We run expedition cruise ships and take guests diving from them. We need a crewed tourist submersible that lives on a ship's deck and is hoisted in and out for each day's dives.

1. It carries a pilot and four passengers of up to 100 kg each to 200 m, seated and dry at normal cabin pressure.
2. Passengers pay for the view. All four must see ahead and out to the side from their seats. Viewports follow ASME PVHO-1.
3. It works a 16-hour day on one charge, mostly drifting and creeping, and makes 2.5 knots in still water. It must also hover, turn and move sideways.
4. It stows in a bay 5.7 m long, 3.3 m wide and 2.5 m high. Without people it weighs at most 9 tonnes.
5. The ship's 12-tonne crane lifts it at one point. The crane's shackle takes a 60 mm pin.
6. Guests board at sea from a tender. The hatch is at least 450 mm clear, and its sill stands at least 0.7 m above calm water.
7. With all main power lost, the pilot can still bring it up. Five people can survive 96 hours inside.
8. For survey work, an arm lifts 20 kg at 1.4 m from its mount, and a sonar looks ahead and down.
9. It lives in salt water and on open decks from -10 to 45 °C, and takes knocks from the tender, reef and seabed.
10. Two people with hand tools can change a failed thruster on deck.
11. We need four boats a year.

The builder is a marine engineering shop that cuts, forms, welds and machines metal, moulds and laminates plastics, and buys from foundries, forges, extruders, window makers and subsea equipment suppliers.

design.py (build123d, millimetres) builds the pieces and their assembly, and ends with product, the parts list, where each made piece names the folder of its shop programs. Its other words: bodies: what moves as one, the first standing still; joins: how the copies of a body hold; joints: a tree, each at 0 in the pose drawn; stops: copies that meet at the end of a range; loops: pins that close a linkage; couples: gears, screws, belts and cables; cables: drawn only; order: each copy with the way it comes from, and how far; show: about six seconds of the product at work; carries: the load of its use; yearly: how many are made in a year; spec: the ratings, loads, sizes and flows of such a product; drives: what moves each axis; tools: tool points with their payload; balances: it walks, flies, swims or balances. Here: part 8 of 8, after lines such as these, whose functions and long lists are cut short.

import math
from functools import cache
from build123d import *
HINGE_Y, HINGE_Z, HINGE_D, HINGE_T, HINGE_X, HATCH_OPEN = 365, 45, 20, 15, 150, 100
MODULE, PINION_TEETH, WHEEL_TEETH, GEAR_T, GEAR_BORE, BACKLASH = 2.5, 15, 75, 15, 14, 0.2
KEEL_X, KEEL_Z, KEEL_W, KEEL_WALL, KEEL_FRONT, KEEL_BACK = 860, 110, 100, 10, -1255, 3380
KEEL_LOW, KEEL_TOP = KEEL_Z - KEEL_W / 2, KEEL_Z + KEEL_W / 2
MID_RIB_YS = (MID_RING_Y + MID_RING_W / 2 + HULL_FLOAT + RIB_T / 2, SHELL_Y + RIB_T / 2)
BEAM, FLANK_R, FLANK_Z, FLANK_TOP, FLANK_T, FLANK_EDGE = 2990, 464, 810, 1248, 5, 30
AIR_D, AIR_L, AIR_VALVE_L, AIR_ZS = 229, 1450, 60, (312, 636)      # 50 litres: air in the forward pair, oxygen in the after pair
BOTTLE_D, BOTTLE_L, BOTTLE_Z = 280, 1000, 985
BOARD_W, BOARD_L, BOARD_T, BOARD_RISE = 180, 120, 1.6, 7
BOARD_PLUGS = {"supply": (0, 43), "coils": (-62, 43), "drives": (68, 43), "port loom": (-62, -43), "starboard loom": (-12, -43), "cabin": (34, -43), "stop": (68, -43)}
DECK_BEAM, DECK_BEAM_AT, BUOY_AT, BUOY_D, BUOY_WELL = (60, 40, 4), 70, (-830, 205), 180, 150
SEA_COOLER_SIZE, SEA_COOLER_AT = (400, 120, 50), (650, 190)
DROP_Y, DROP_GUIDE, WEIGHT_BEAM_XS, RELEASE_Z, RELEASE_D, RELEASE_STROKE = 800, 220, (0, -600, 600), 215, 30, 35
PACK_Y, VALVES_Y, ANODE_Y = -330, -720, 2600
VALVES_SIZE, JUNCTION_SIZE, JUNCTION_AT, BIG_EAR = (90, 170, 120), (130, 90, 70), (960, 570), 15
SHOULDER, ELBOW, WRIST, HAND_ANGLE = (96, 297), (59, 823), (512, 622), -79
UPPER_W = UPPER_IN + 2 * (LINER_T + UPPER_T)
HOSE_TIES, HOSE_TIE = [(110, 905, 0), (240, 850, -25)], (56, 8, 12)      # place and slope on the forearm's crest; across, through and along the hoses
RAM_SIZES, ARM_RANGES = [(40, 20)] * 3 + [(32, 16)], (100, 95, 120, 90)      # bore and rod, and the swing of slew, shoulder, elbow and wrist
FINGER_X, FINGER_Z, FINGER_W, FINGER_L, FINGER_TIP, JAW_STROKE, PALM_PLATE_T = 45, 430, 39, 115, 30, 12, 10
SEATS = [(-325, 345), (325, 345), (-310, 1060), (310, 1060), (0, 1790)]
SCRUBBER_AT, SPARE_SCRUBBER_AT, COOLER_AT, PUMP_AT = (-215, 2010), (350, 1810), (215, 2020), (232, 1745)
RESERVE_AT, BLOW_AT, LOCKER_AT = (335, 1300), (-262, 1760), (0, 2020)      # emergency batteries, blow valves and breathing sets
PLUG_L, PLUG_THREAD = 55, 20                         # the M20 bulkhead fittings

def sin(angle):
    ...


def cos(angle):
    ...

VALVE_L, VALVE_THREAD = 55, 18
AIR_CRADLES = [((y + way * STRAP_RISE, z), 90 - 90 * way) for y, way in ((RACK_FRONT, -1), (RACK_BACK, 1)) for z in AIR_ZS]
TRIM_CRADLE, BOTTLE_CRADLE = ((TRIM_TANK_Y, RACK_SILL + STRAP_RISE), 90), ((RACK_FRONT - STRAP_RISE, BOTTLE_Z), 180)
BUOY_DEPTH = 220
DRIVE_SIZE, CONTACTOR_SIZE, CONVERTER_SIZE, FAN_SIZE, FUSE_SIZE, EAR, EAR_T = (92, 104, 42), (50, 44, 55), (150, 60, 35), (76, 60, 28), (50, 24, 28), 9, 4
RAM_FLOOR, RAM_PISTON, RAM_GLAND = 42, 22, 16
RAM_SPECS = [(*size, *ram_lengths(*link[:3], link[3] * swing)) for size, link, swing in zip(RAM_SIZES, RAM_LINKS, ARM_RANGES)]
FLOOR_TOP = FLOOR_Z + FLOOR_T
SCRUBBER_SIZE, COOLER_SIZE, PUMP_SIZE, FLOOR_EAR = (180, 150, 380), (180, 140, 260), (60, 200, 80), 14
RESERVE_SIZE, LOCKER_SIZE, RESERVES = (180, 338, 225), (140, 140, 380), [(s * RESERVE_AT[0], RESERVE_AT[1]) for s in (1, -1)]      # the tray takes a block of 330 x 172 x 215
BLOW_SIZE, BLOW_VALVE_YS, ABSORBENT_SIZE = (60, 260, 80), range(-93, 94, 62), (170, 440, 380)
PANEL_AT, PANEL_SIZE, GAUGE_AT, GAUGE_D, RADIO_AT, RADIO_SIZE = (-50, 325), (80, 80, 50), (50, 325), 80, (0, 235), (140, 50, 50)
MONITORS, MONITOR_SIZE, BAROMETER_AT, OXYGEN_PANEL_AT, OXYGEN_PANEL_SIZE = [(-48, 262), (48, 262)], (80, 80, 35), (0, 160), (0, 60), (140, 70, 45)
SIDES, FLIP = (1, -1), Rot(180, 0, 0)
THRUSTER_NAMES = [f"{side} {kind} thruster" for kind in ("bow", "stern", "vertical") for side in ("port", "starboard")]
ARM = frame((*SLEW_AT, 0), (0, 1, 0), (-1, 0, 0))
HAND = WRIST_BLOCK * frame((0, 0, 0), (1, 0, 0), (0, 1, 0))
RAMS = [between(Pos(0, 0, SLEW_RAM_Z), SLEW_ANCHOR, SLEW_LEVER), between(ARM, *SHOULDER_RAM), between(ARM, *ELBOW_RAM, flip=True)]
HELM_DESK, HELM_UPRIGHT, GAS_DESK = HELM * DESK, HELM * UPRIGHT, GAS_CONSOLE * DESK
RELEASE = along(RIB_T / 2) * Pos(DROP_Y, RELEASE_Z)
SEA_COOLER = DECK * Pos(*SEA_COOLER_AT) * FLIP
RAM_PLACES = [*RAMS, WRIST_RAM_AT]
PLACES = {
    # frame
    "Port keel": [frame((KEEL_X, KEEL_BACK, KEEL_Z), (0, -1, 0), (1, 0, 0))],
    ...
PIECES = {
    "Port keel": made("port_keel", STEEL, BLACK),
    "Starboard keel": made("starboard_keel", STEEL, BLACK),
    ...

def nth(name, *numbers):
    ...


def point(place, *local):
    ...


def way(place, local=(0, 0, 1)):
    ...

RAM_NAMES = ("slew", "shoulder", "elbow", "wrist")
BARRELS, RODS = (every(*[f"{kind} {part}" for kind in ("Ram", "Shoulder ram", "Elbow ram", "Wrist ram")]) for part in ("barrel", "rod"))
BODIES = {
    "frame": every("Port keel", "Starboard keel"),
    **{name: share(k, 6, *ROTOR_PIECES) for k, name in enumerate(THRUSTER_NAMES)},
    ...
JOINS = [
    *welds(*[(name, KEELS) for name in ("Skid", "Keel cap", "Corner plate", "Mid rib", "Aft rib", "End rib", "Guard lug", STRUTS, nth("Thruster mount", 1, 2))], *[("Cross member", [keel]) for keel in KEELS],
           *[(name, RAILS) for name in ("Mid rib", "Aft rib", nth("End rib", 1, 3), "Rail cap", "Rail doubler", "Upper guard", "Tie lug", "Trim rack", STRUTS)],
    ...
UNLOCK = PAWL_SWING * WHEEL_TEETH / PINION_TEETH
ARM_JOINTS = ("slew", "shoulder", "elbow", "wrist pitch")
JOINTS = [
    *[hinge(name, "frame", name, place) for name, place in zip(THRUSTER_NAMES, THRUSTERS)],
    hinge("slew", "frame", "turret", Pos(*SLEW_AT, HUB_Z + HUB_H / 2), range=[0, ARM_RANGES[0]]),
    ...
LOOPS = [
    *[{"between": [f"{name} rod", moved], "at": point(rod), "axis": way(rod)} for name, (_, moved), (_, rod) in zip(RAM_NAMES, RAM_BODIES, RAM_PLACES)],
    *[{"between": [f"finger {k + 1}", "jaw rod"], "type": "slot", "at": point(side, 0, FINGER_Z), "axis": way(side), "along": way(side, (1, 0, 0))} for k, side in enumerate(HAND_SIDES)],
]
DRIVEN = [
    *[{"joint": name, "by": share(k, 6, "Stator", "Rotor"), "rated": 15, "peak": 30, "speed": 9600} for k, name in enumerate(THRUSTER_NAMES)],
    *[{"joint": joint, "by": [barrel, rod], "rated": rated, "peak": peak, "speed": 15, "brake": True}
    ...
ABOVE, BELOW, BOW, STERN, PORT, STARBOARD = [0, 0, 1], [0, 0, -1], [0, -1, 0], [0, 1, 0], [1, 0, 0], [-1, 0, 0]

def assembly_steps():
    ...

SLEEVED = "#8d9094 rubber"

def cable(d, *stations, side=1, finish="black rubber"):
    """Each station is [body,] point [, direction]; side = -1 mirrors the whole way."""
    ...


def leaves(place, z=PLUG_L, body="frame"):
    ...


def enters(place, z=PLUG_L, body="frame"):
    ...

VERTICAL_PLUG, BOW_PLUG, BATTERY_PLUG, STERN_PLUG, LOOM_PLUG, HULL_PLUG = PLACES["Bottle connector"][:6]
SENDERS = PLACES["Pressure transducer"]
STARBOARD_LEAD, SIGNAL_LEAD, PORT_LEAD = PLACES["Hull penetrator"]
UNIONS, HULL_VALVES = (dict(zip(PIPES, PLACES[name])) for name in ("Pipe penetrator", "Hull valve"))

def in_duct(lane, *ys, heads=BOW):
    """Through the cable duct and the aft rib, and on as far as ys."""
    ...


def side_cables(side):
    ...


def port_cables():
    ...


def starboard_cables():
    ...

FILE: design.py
def bottle_leads():
    """Inside the electronics bottle."""
    drives, contactors, converters, board = PLACES["Motor drive"], PLACES["Contactor"], PLACES["Converter"], PLACES["Switch board"][0]
    on_drive = lambda k, x, y: (drives[k], x, y, DRIVE_SIZE[2])
    on_contactor = lambda k, x, y: (contactors[k], x, y, CONTACTOR_SIZE[2])
    on_small = lambda name, x: (PLACES[name][0], x, 0, FUSE_SIZE[2])
    on_converter, on_board = lambda k, x: (converters[k], x, 0, CONVERTER_SIZE[2]), lambda name: (board, *BOARD_PLUGS[name], BOARD_T + 10)

    def lead(d, start, end, level):
        a, b = Vector(*point(*start)), Vector(*point(*end))
        run = (b - a).normalized() * min(40, (b - a).length / 2)
        tops = [(p.X, p.Y, BOTTLE_Z + level) for p in ([a + run, b - run] if (b - a).length > 100 else [(a + b) / 2])]
        return cable(d, (tuple(a), ABOVE), *tops, (tuple(b), BELOW))

    def from_plug(d, plug, side, end, level):
        (x, y, z), b = point(plug, 0, 0, -PLUG_THREAD), point(*end)
        inward = (-side, 0, 0)
        over = [((b[0] + side * 45, (y + 3 * b[1]) / 4, BOTTLE_Z + level), inward)] if x - side * b[0] > 120 else []
        return cable(d, ((side * x, y, z), inward), ((side * (x - 35), y, z), inward), *over, (b, BELOW))

    def pilot(side):
        """The master key's pair, from the starboard hull plug to the pilot pins of a pod's plug."""
        (x, y, z), (_, pod_y, pod_z) = (point(plug, 0, 0, -PLUG_THREAD) for plug in (HULL_PLUG, BATTERY_PLUG))
        beside, outward = 6 * side, (side, 0, 0)
        over = [((s * (x - 120), y + 20, BOTTLE_Z + 102), PORT) for s in (-1, 1)] if side > 0 else [((62 - x, y + beside, (z + pod_z) / 2), BELOW)]
        return cable(3, *[((at - x, y + beside, z), PORT) for at in (0, 35)], *over, *[((side * (x - at), pod_y + beside, pod_z), outward) for at in (35, 0)])

    leads = [pilot(side) for side in SIDES]
    for k, side in enumerate(SIDES):
        leads += [from_plug(6, plug, side, on_drive(2 * n + k, 0, 35), 45 + 7 * n) for n, plug in enumerate((STERN_PLUG, BOW_PLUG, VERTICAL_PLUG))]
        leads += [from_plug(8, BATTERY_PLUG, side, on_contactor(k, 0, 10), 68), from_plug(6, LOOM_PLUG, side, on_board(("port loom", "starboard loom")[k]), 78), from_plug(6, HULL_PLUG, side, on_board(("cabin", "stop")[k]), 86)]
        leads += [lead(6, on_contactor(k, 12 * (n - 1), -10), on_drive(2 * n + k, 25, -35), 70 - 7 * n) for n in range(3)]
        leads += [lead(3, on_board("coils"), on_contactor(k, 18, 12), 50), lead(3, on_board("drives"), on_drive(4 + k, -25, -35), 42), *[lead(3, on_drive(2 * n + k, -25, 35), on_drive(2 * n - 2 + k, -25, -35), 25) for n in (2, 1)]]
        leads += [lead(6, on_contactor(k, 0, 10), on_converter(k, -55 * side), 52), lead(6, on_converter(k, 20 * side), on_board("supply"), 40 - 8 * k)]
    return leads + [lead(3, on_board("starboard loom"), (PLACES["Blower"][0], 30, 0, FAN_SIZE[2]), 60),
                    lead(3, on_board("starboard loom"), on_small("Leak probe", -15), 46), lead(3, on_board("drives"), on_small("Leak probe", 15), 34),
                    lead(4, on_contactor(0, 18, -12), on_small("Pack fuse", 15), 36), from_plug(6, LOOM_PLUG, 1, on_small("Pack fuse", -15), 92)]


def down_aisle(x, height, *start):
    """From the penetrator plate down between the units behind the pilot's seat."""
    return [*start, (x, 2165, 900 + height), ((x, 2040, FLOOR_TOP + height), BOW), ((x, 1930, FLOOR_TOP + height), BOW)]


def under_seat(x):
    return [((x, y, FLOOR_TOP + 14), BOW) for y in (1760, 1480)]


def beside_seat(k):
    """From the aisle along the starboard side of the pilot's seat, and up to the console's edge; k counts the cables that lie there."""
    return [(-135 - 10 * k, 1820, FLOOR_TOP + 14), (-150 - 10 * k, 1640, FLOOR_TOP + 20), (-214, 1585 - 11 * k, 740), (-214, 1585 - 11 * k, 850)]


def cabin_leads():
    screen, button, stick = (PLACES[name][0] for name in ("Touch screen", "Stop button", "Hand controller"))
    inside = lambda plug: (enters(plug, -PLUG_THREAD), enters(plug, -60))
    to_desk = lambda x: [*under_seat(x), (-130, 1440 - x, 660), (-225, 1488 - x, 740), (-270 - 2 * x, 1490, 900)]
    panel = lambda z, out=-1: (point(HELM_UPRIGHT, PANEL_AT[0] - PANEL_SIZE[0] / 2, PANEL_AT[1] + z, 25), (out, 0, 0))
    radio = lambda z: (point(HELM_UPRIGHT, -RADIO_SIZE[0] / 2, RADIO_AT[1] + z, 35), STARBOARD)
    pole = lambda s, dy, heads: ((s * (RESERVE_AT[0] - 60), RESERVE_AT[1] + dy, FLOOR_TOP + RESERVE_SIZE[2]), heads)
    across_floor = lambda y: [(215, y, 860), (180, y, 680), *[((x, y, FLOOR_TOP + 30), STARBOARD) for x in (100, -100)], (-180, y, 680), (-215, y, 860)]
    monitor = lambda k, s, out: (point(PLACES["Gas monitor"][k], s * MONITOR_SIZE[0] / 2, 0, 18), (-s * out, 0, 0))
    return [cable(10, *down_aisle(82, 18, *inside(PORT_LEAD)), *to_desk(8), point(screen, 0, -30, -70), leaves(screen, 0)),
            cable(8, *down_aisle(-80, 18, *inside(STARBOARD_LEAD)), *to_desk(-8), leaves(button, -40)),
            cable(8, *down_aisle(-90, 18, *inside(STARBOARD_LEAD)), *beside_seat(1), panel(-28)),
            cable(8, *down_aisle(-82, 32, *inside(SIGNAL_LEAD)), *beside_seat(0)[:-1], radio(-12)),
            cable(6, enters(stick, 0), point(stick, 15, 30, -50), point(screen, -10, -35, -45), leaves(screen * Pos(-12, 0), 0)),
            cable(8, *inside(PORT_LEAD), (140, 2140, 1020), ((*COOLER_AT, FLOOR_TOP + COOLER_SIZE[2]), BELOW)),
            cable(8, ((SCRUBBER_AT[0] + 55, SCRUBBER_AT[1] - SCRUBBER_SIZE[1] / 2, FLOOR_TOP + 30), BOW), *beside_seat(2), panel(-14)),
            cable(8, ((SPARE_SCRUBBER_AT[0] - 50, SPARE_SCRUBBER_AT[1] - SCRUBBER_SIZE[0] / 2, FLOOR_TOP + 30), BOW), (270, 1612, 665), (180, 1570, 660), *across_floor(1470)[2:], (-205, 1520, 940), panel(0)),
            cable(6, panel(-36, 1), (-218, 1550, 905), radio(12)), cable(6, enters(screen * Pos(12, 0), 0), (-270, 1400, 1090), (-205, 1490, 1010), panel(32)),
            cable(8, pole(1, 110, ABOVE), *across_floor(1410), pole(-1, 110, BELOW)),
            cable(8, pole(1, -110, ABOVE), (255, 1320, 900), *across_floor(1425), (-195, 1500, 950), panel(10)), cable(8, pole(-1, -110, ABOVE), (-240, 1380, 940), (-200, 1505, 975), panel(21)),
            cable(6, monitor(1, 1, 1), (210, 1400, 1130), *across_floor(1455), (-188, 1515, 960), panel(38)), cable(6, monitor(1, -1, 1), monitor(0, 1, -1))]


def from_valve(name):
    return leaves(HULL_VALVES[name], VALVE_L)


def gas_lines():
    """The air goes through the hull to the pilot's blow valves, and the lower cylinder's also to the trim tank; main and reserve oxygen each have their own line to the cabin's panel."""
    tips = [(AIR_L / 2 + 45, *centre) for centre, _ in (*AIR_CRADLES, TRIM_CRADLE)]
    tap = lambda k, dy, dz, out: ((tips[k][0], tips[k][1] + 16 * dy, tips[k][2] + 16 * dz), (0, out * dy, out * dz))
    neck = lambda k, dy, heads: (point(Pos(SENDERS[5 + k].position), 0, dy, 16), heads)
    gauge = point(HELM_UPRIGHT, GAUGE_AT[0] + GAUGE_D / 2, GAUGE_AT[1], 20)
    ways = [(tap(0, 1, 0, 1), tap(1, 0, -1, -1)), (tap(0, -1, 0, 1), tap(4, 1, 0, -1)), (tap(1, -1, 0, 1), (700, 2550, 680), (250, 2520, 850), (45, 2500, 1060), enters(UNIONS["air supply"])),
            (tap(2, -1, 0, 1), tap(3, 0, -1, -1)), (tap(3, -1, 0, 1), (790, 2800, 720), (760, 2570, 760), (480, 2540, 790), (150, 2545, 1000), (20, 2510, 1160), enters(UNIONS["reserve oxygen"])),
            (neck(0, -28, ABOVE), *[((x, 2215, 385), STARBOARD) for x in (740, -740)], neck(1, -28, BELOW)),
            (neck(1, -12, ABOVE), (-760, 2280, 560), (-420, 2440, 880), (-90, 2500, 1140), enters(UNIONS["main oxygen"])),
            (from_valve("depth"), (-330, 2130, 1170), (-465, 1900, 1060), (-470, 1620, 975), (gauge, PORT))]
    ways += [(from_valve(name), (150, 2170, 1215 + 12 * k), (400, 2030, 1180 + 12 * k), (470, 1750, 1130 + 12 * k), (465, 1540, 1110 + 12 * k), (point(PLACES["Oxygen panel"][0], -OXYGEN_PANEL_SIZE[0] / 2, 40 * k - 20, 25), STARBOARD))
             for k, name in enumerate(("reserve oxygen", "main oxygen"))]
    ways += [(from_valve(name), (-200 - 12 * k, 2165, 1085 + 10 * k), (-370 - 10 * k, 2060, 1000), (-365 - 10 * k, 1930, 790), (-350, BLOW_AT[1] + y + 25, 700), ((BLOW_AT[0] - BLOW_SIZE[0] / 2, BLOW_AT[1] + y, FLOOR_TOP + 40), PORT))
             for k, (name, y) in enumerate(zip(("starboard air", "starboard bags", "air supply", "port bags", "port air"), (*BLOW_VALVE_YS[:1:-1], 0, *BLOW_VALVE_YS[1::-1])))]
    return [cable(8, *stations, finish=SLEEVED) for stations in ways]


def cooling_hoses():
    """The air conditioner's water carries the cabin's heat through the hull to the cooler under the deck."""
    hoses = []
    for name, s in zip(("cold water", "warm water"), SIDES):
        hoses += [cable(8, from_valve(name), (COOLER_AT[0] - 40 * s, 2130, 1090), ((COOLER_AT[0] - 45 * s, COOLER_AT[1] + 30, FLOOR_TOP + COOLER_SIZE[2]), BELOW)),
                  cable(8, leaves(UNIONS[name]), (230, 2510 + 25 * s, 1180), (point(SEA_COOLER, -SEA_COOLER_SIZE[0] / 2, -30 * s, 30), PORT))]
    return hoses


def release_hoses():
    """From the hand pump through the hull to the pin puller, the buoy's latch, and the valve pack's emergency port."""
    ways = [(*down_aisle(98, 34 + 14 * k, from_valve(name)), (125, 1850, FLOOR_TOP + 34 + 16 * k), ((PUMP_AT[0] - PUMP_SIZE[0] / 2, PUMP_AT[1] + 50, FLOOR_TOP + 34 + 16 * k), PORT))
            for k, name in enumerate(("arm oil", "weight oil", "buoy oil"))]
    ways += [(leaves(UNIONS["weight oil"]), (-40, 2500, 1020), (20, 2400, 680), (200, 2200, 440), (330, 1950, 360), (330, 1330, 358), (320, 1225, 355), (260, 1190, 260), (125, 1150, RELEASE_Z), (point(RELEASE, 30, 0, 100), BOW)),
             (leaves(UNIONS["buoy oil"]), (-240, 2490, 1160), (-560, 2490, 1090), (point(PLACES["Marker buoy"][0], BUOY_D / 2, 0, 35 - BUOY_DEPTH), STARBOARD)),
             (leaves(UNIONS["arm oil"]), (200, 2520, 1040), (660, 2470, 810), (1075, 2150, 610), *in_duct("oil", MID_RIB_YS[0] - 20), (1080, 50, 560), (990, -330, 520), (900, -620, 420),
              ((KEEL_X + 20, VALVES_Y, KEEL_TOP + VALVES_SIZE[2]), BELOW))]
    return [cable(8, *stations) for stations in ways]

def arm_hoses():
    """Two hoses for each function. They arch over to the turret with slack for the slew, cross the shoulder on its axis, so that it doesn't pull at them, climb the back of the upper arm and follow the forearm's crest."""
    at = lambda body, *local: (body, point(ARM, *local))
    block_front, block_back = VALVES_Y - VALVES_SIZE[1] / 2, VALVES_Y + VALVES_SIZE[1] / 2

    def start(k):
        x, z = KEEL_X + 35 - 14 * (k // 2), KEEL_TOP + 75 + 25 * (k % 2)
        return [((x, block_front, z), BOW), ((x - 110, -900, z + 70), (-0.8, -0.2, 1.5))]

    def down_to_turret(*local):
        return "turret", point(ARM, *local), (0.2, -0.7, -1)

    def port(ram, k):
        bore, _, _, stroke = RAM_SPECS[ram]
        return f"{RAM_NAMES[ram]} barrel", point(RAM_PLACES[ram][0], RAM_FLOOR + k * (RAM_PISTON + stroke), bore / 2 + 13, 0), way(RAM_PLACES[ram][0], (0, -1, 0))

    def to_shoulder(k):
        w = UPPER_W / 2 + 12 + 9 * (k - 4)
        return [*start(k), down_to_turret(-85, 350 + 9 * (k % 2), w + 25), ("turret", point(ARM, *SHOULDER, w), way(ARM, (0.8, 0.6, 0)))]

    def climb(k, w):
        return [*to_shoulder(k), at("upper arm", 85, 440, 95 + w), at("upper arm", 5, 570, 80 + w), at("upper arm", -30, 700, 15 + w), at("upper arm", 15, 845, w), *[("forearm", point(ARM, x, y, w), way(ARM, (cos(slope), sin(slope), 0))) for x, y, slope in HOSE_TIES]]

    hoses = [cable(12, ((KEEL_X + x, PACK_Y - 165, KEEL_TOP + 88), BOW), ((KEEL_X + x, block_back, KEEL_TOP + 88), BOW)) for x in (-25, 25)]
    for k, s in enumerate(SIDES):
        on_barrel = lambda x, y, w: ("shoulder barrel", point(RAMS[1][0], x, y, w))
        hoses += [cable(8, start(k)[0], (800, -890 - 150 * k, 245 + 25 * k), port(0, k)),
                  cable(8, *start(2 + k), down_to_turret(-90, 420 + 15 * k, 85), *[on_barrel(10, 75, 30), on_barrel(140, 75, 8)] * k, port(1, k)),
                  cable(8, *to_shoulder(4 + k), at("upper arm", 215, 430 + 30 * k, 75), at("elbow barrel", 250 - 10 * k, 505 + 110 * k, 35), *[at("elbow barrel", 228, 660, 4)] * k, port(2, k)),
                  cable(8, *climb(6 + k, 5 * s), *[at("wrist barrel", 390, 800, -12)] * k, port(3, k), finish=SLEEVED)]
        for n, w in enumerate((14, 24)):
            hoses.append(cable(8, *climb(8 + 2 * n + k, w * s), at("forearm", 420, 755, (w + 12) * s), at("forearm", 590, 690, (w + 12) * s), ("wrist", point(HAND, 115, w * s, 70 + 25 * n)),
                               ("wrist", point(HAND, 56, 10 * s, 107 + 30 * n), way(HAND, (-1, 0, 0)))))
    return hoses


ALL_THRUSTERS = lambda degrees: dict.fromkeys(THRUSTER_NAMES, degrees)
product = {
    "name": "Five-person tourist submersible",
    "yearly": 4,
    "pieces": PIECES,
    "bodies": BODIES,
    "joins": JOINS,
    "joints": JOINTS,
    "loops": LOOPS,
    "couples": [{"follows": f"pawl {k}", "drive": "handwheel", "ratio": -PINION_TEETH / WHEEL_TEETH, "between": [f"Lock gear-{k}", "Hatch spindle-1"]} for k in (1, 2, 3)],
    "stops": [{"joint": "hatch", "at": 0, "between": ["Hatch ring-1", "Hatch seat-1"]}, {"joint": "hatch", "at": HATCH_OPEN, "between": ["Lid lug-1", "Hatch seat-1"]},
              *[{"joint": "handwheel", "at": end, "between": ["Lock gear-1", "Stop pin-1"]} for end in (0, UNLOCK)],
              *[{"joint": joint, "at": end, "between": [rod, barrel]} for joint, swing, rod, barrel in zip(ARM_JOINTS, ARM_RANGES, RODS, BARRELS) for end in (0, swing)]],
    "drives": DRIVEN,
    "tools": [{"on": "Palm-1", "at": point(HAND, 0, 0, FINGER_Z + FINGER_L - 15), "payload_kg": 23}],
    "balances": True,      # it swims
    # 260 V, 70 A: the master key closes each pod's disconnect unit through a pilot pin, so a pod's plug is dead until then; a leak or an insulation fault opens it again.
    #   Each pod feeds a contactor in the bottle, and that three motor drives (10 A rated, 20 A peak each); the port one also feeds the hydraulic pack (4 A) through
    #   a 10 A fuse and the port loom. A converter (4 A) hangs on each contactor's battery side, so the 24 V stays on after a stop, or with one pod dead.
    #   Each drive reaches its thruster by one cable: three phases and the Hall sensors. On deck the charger plugs into the pods' own connectors.
    # 24 V, 40 A: either converter feeds the switch board; blower and leak probe hang on the starboard units' 5 A fuse. Its outputs drive both contactor coils, three floodlights (2.5 A each), four spotlights (0.8 A each),
    #   two vent valves, the bags' dump valves, and the supply of the valve pack, trim tank, tilt unit, sonar and transducers, all through the looms and the junction boxes.
    #   A pressure transducer on each gas cylinder and on the trim tank reports to the touch screen by RS-485.
    # Emergency 24 V, 100 Ah: the two batteries in the cabin stay charged from the power panel, which changes over to them; they run the gas monitors and the telephone set
    #   for 96 hours (12 W), a scrubber until its soda lime is spent, and the master key. Blowing, the drop weight, the buoy and opening the jaw are done by hand, and need no current.
    # Life support for five, 96 hours: 20000 l of reserve oxygen on a line of its own, and 32 kg of lithium hydroxide, which binds 12800 l of carbon dioxide.
    # The cables through the hull carry only 24 V and signals. Starboard penetrator: the stop button's loop, which feeds both contactor coils and so cuts thrusters and
    #   pack; the master key, whose pair runs past the board to both pods; the power panel's feed, for scrubbers, monitors, touch screen and telephone set. Port penetrator: touch screen and hand controller, RS-485 to the board
    #   and the six drives; air cooler. Middle penetrator: the telephone set's transducer and aerial, past the bottle.
    # The arm has no encoders: the pilot works it by eye, its pistons stop each joint, and load-holding valves in the valve pack are its brakes.
    "cables": ([line for side in SIDES for line in side_cables(side)] + port_cables() + starboard_cables() + bottle_leads() + cabin_leads()
               + gas_lines() + cooling_hoses() + release_hoses() + arm_hoses()),
    "order": assembly_steps(),
    "show": [{"light": True, "seconds": 0.3},
             {"move": {**ALL_THRUSTERS(1440), "sonar tilt": 60}, "seconds": 1.2, "steady": True},
             {"move": {"slew": 80, "shoulder": 55, "elbow": 70, "wrist pitch": 45, "jaw": 10}, "seconds": 1.5},
             {"move": {"wrist roll": 180, "jaw": -10}, "seconds": 0.8},
             {"move": {"slew": 0, "shoulder": 0, "elbow": 0, "wrist pitch": 0, "sonar tilt": 0, **ALL_THRUSTERS(2880)}, "seconds": 1.2},
             {"move": {"handwheel": UNLOCK}, "seconds": 0.6},
             {"move": {"hatch": HATCH_OPEN}, "seconds": 0.9}],
    "carries": [{"on": nth("Seat cushion", k), "newtons": 1000} for k in range(1, len(SEATS) + 1)],
    "spec": {"size": [BEAM, 5110, 2250], "grams": 7345000, "volts": 260, "ip": 68, "run_hours": 16},
}
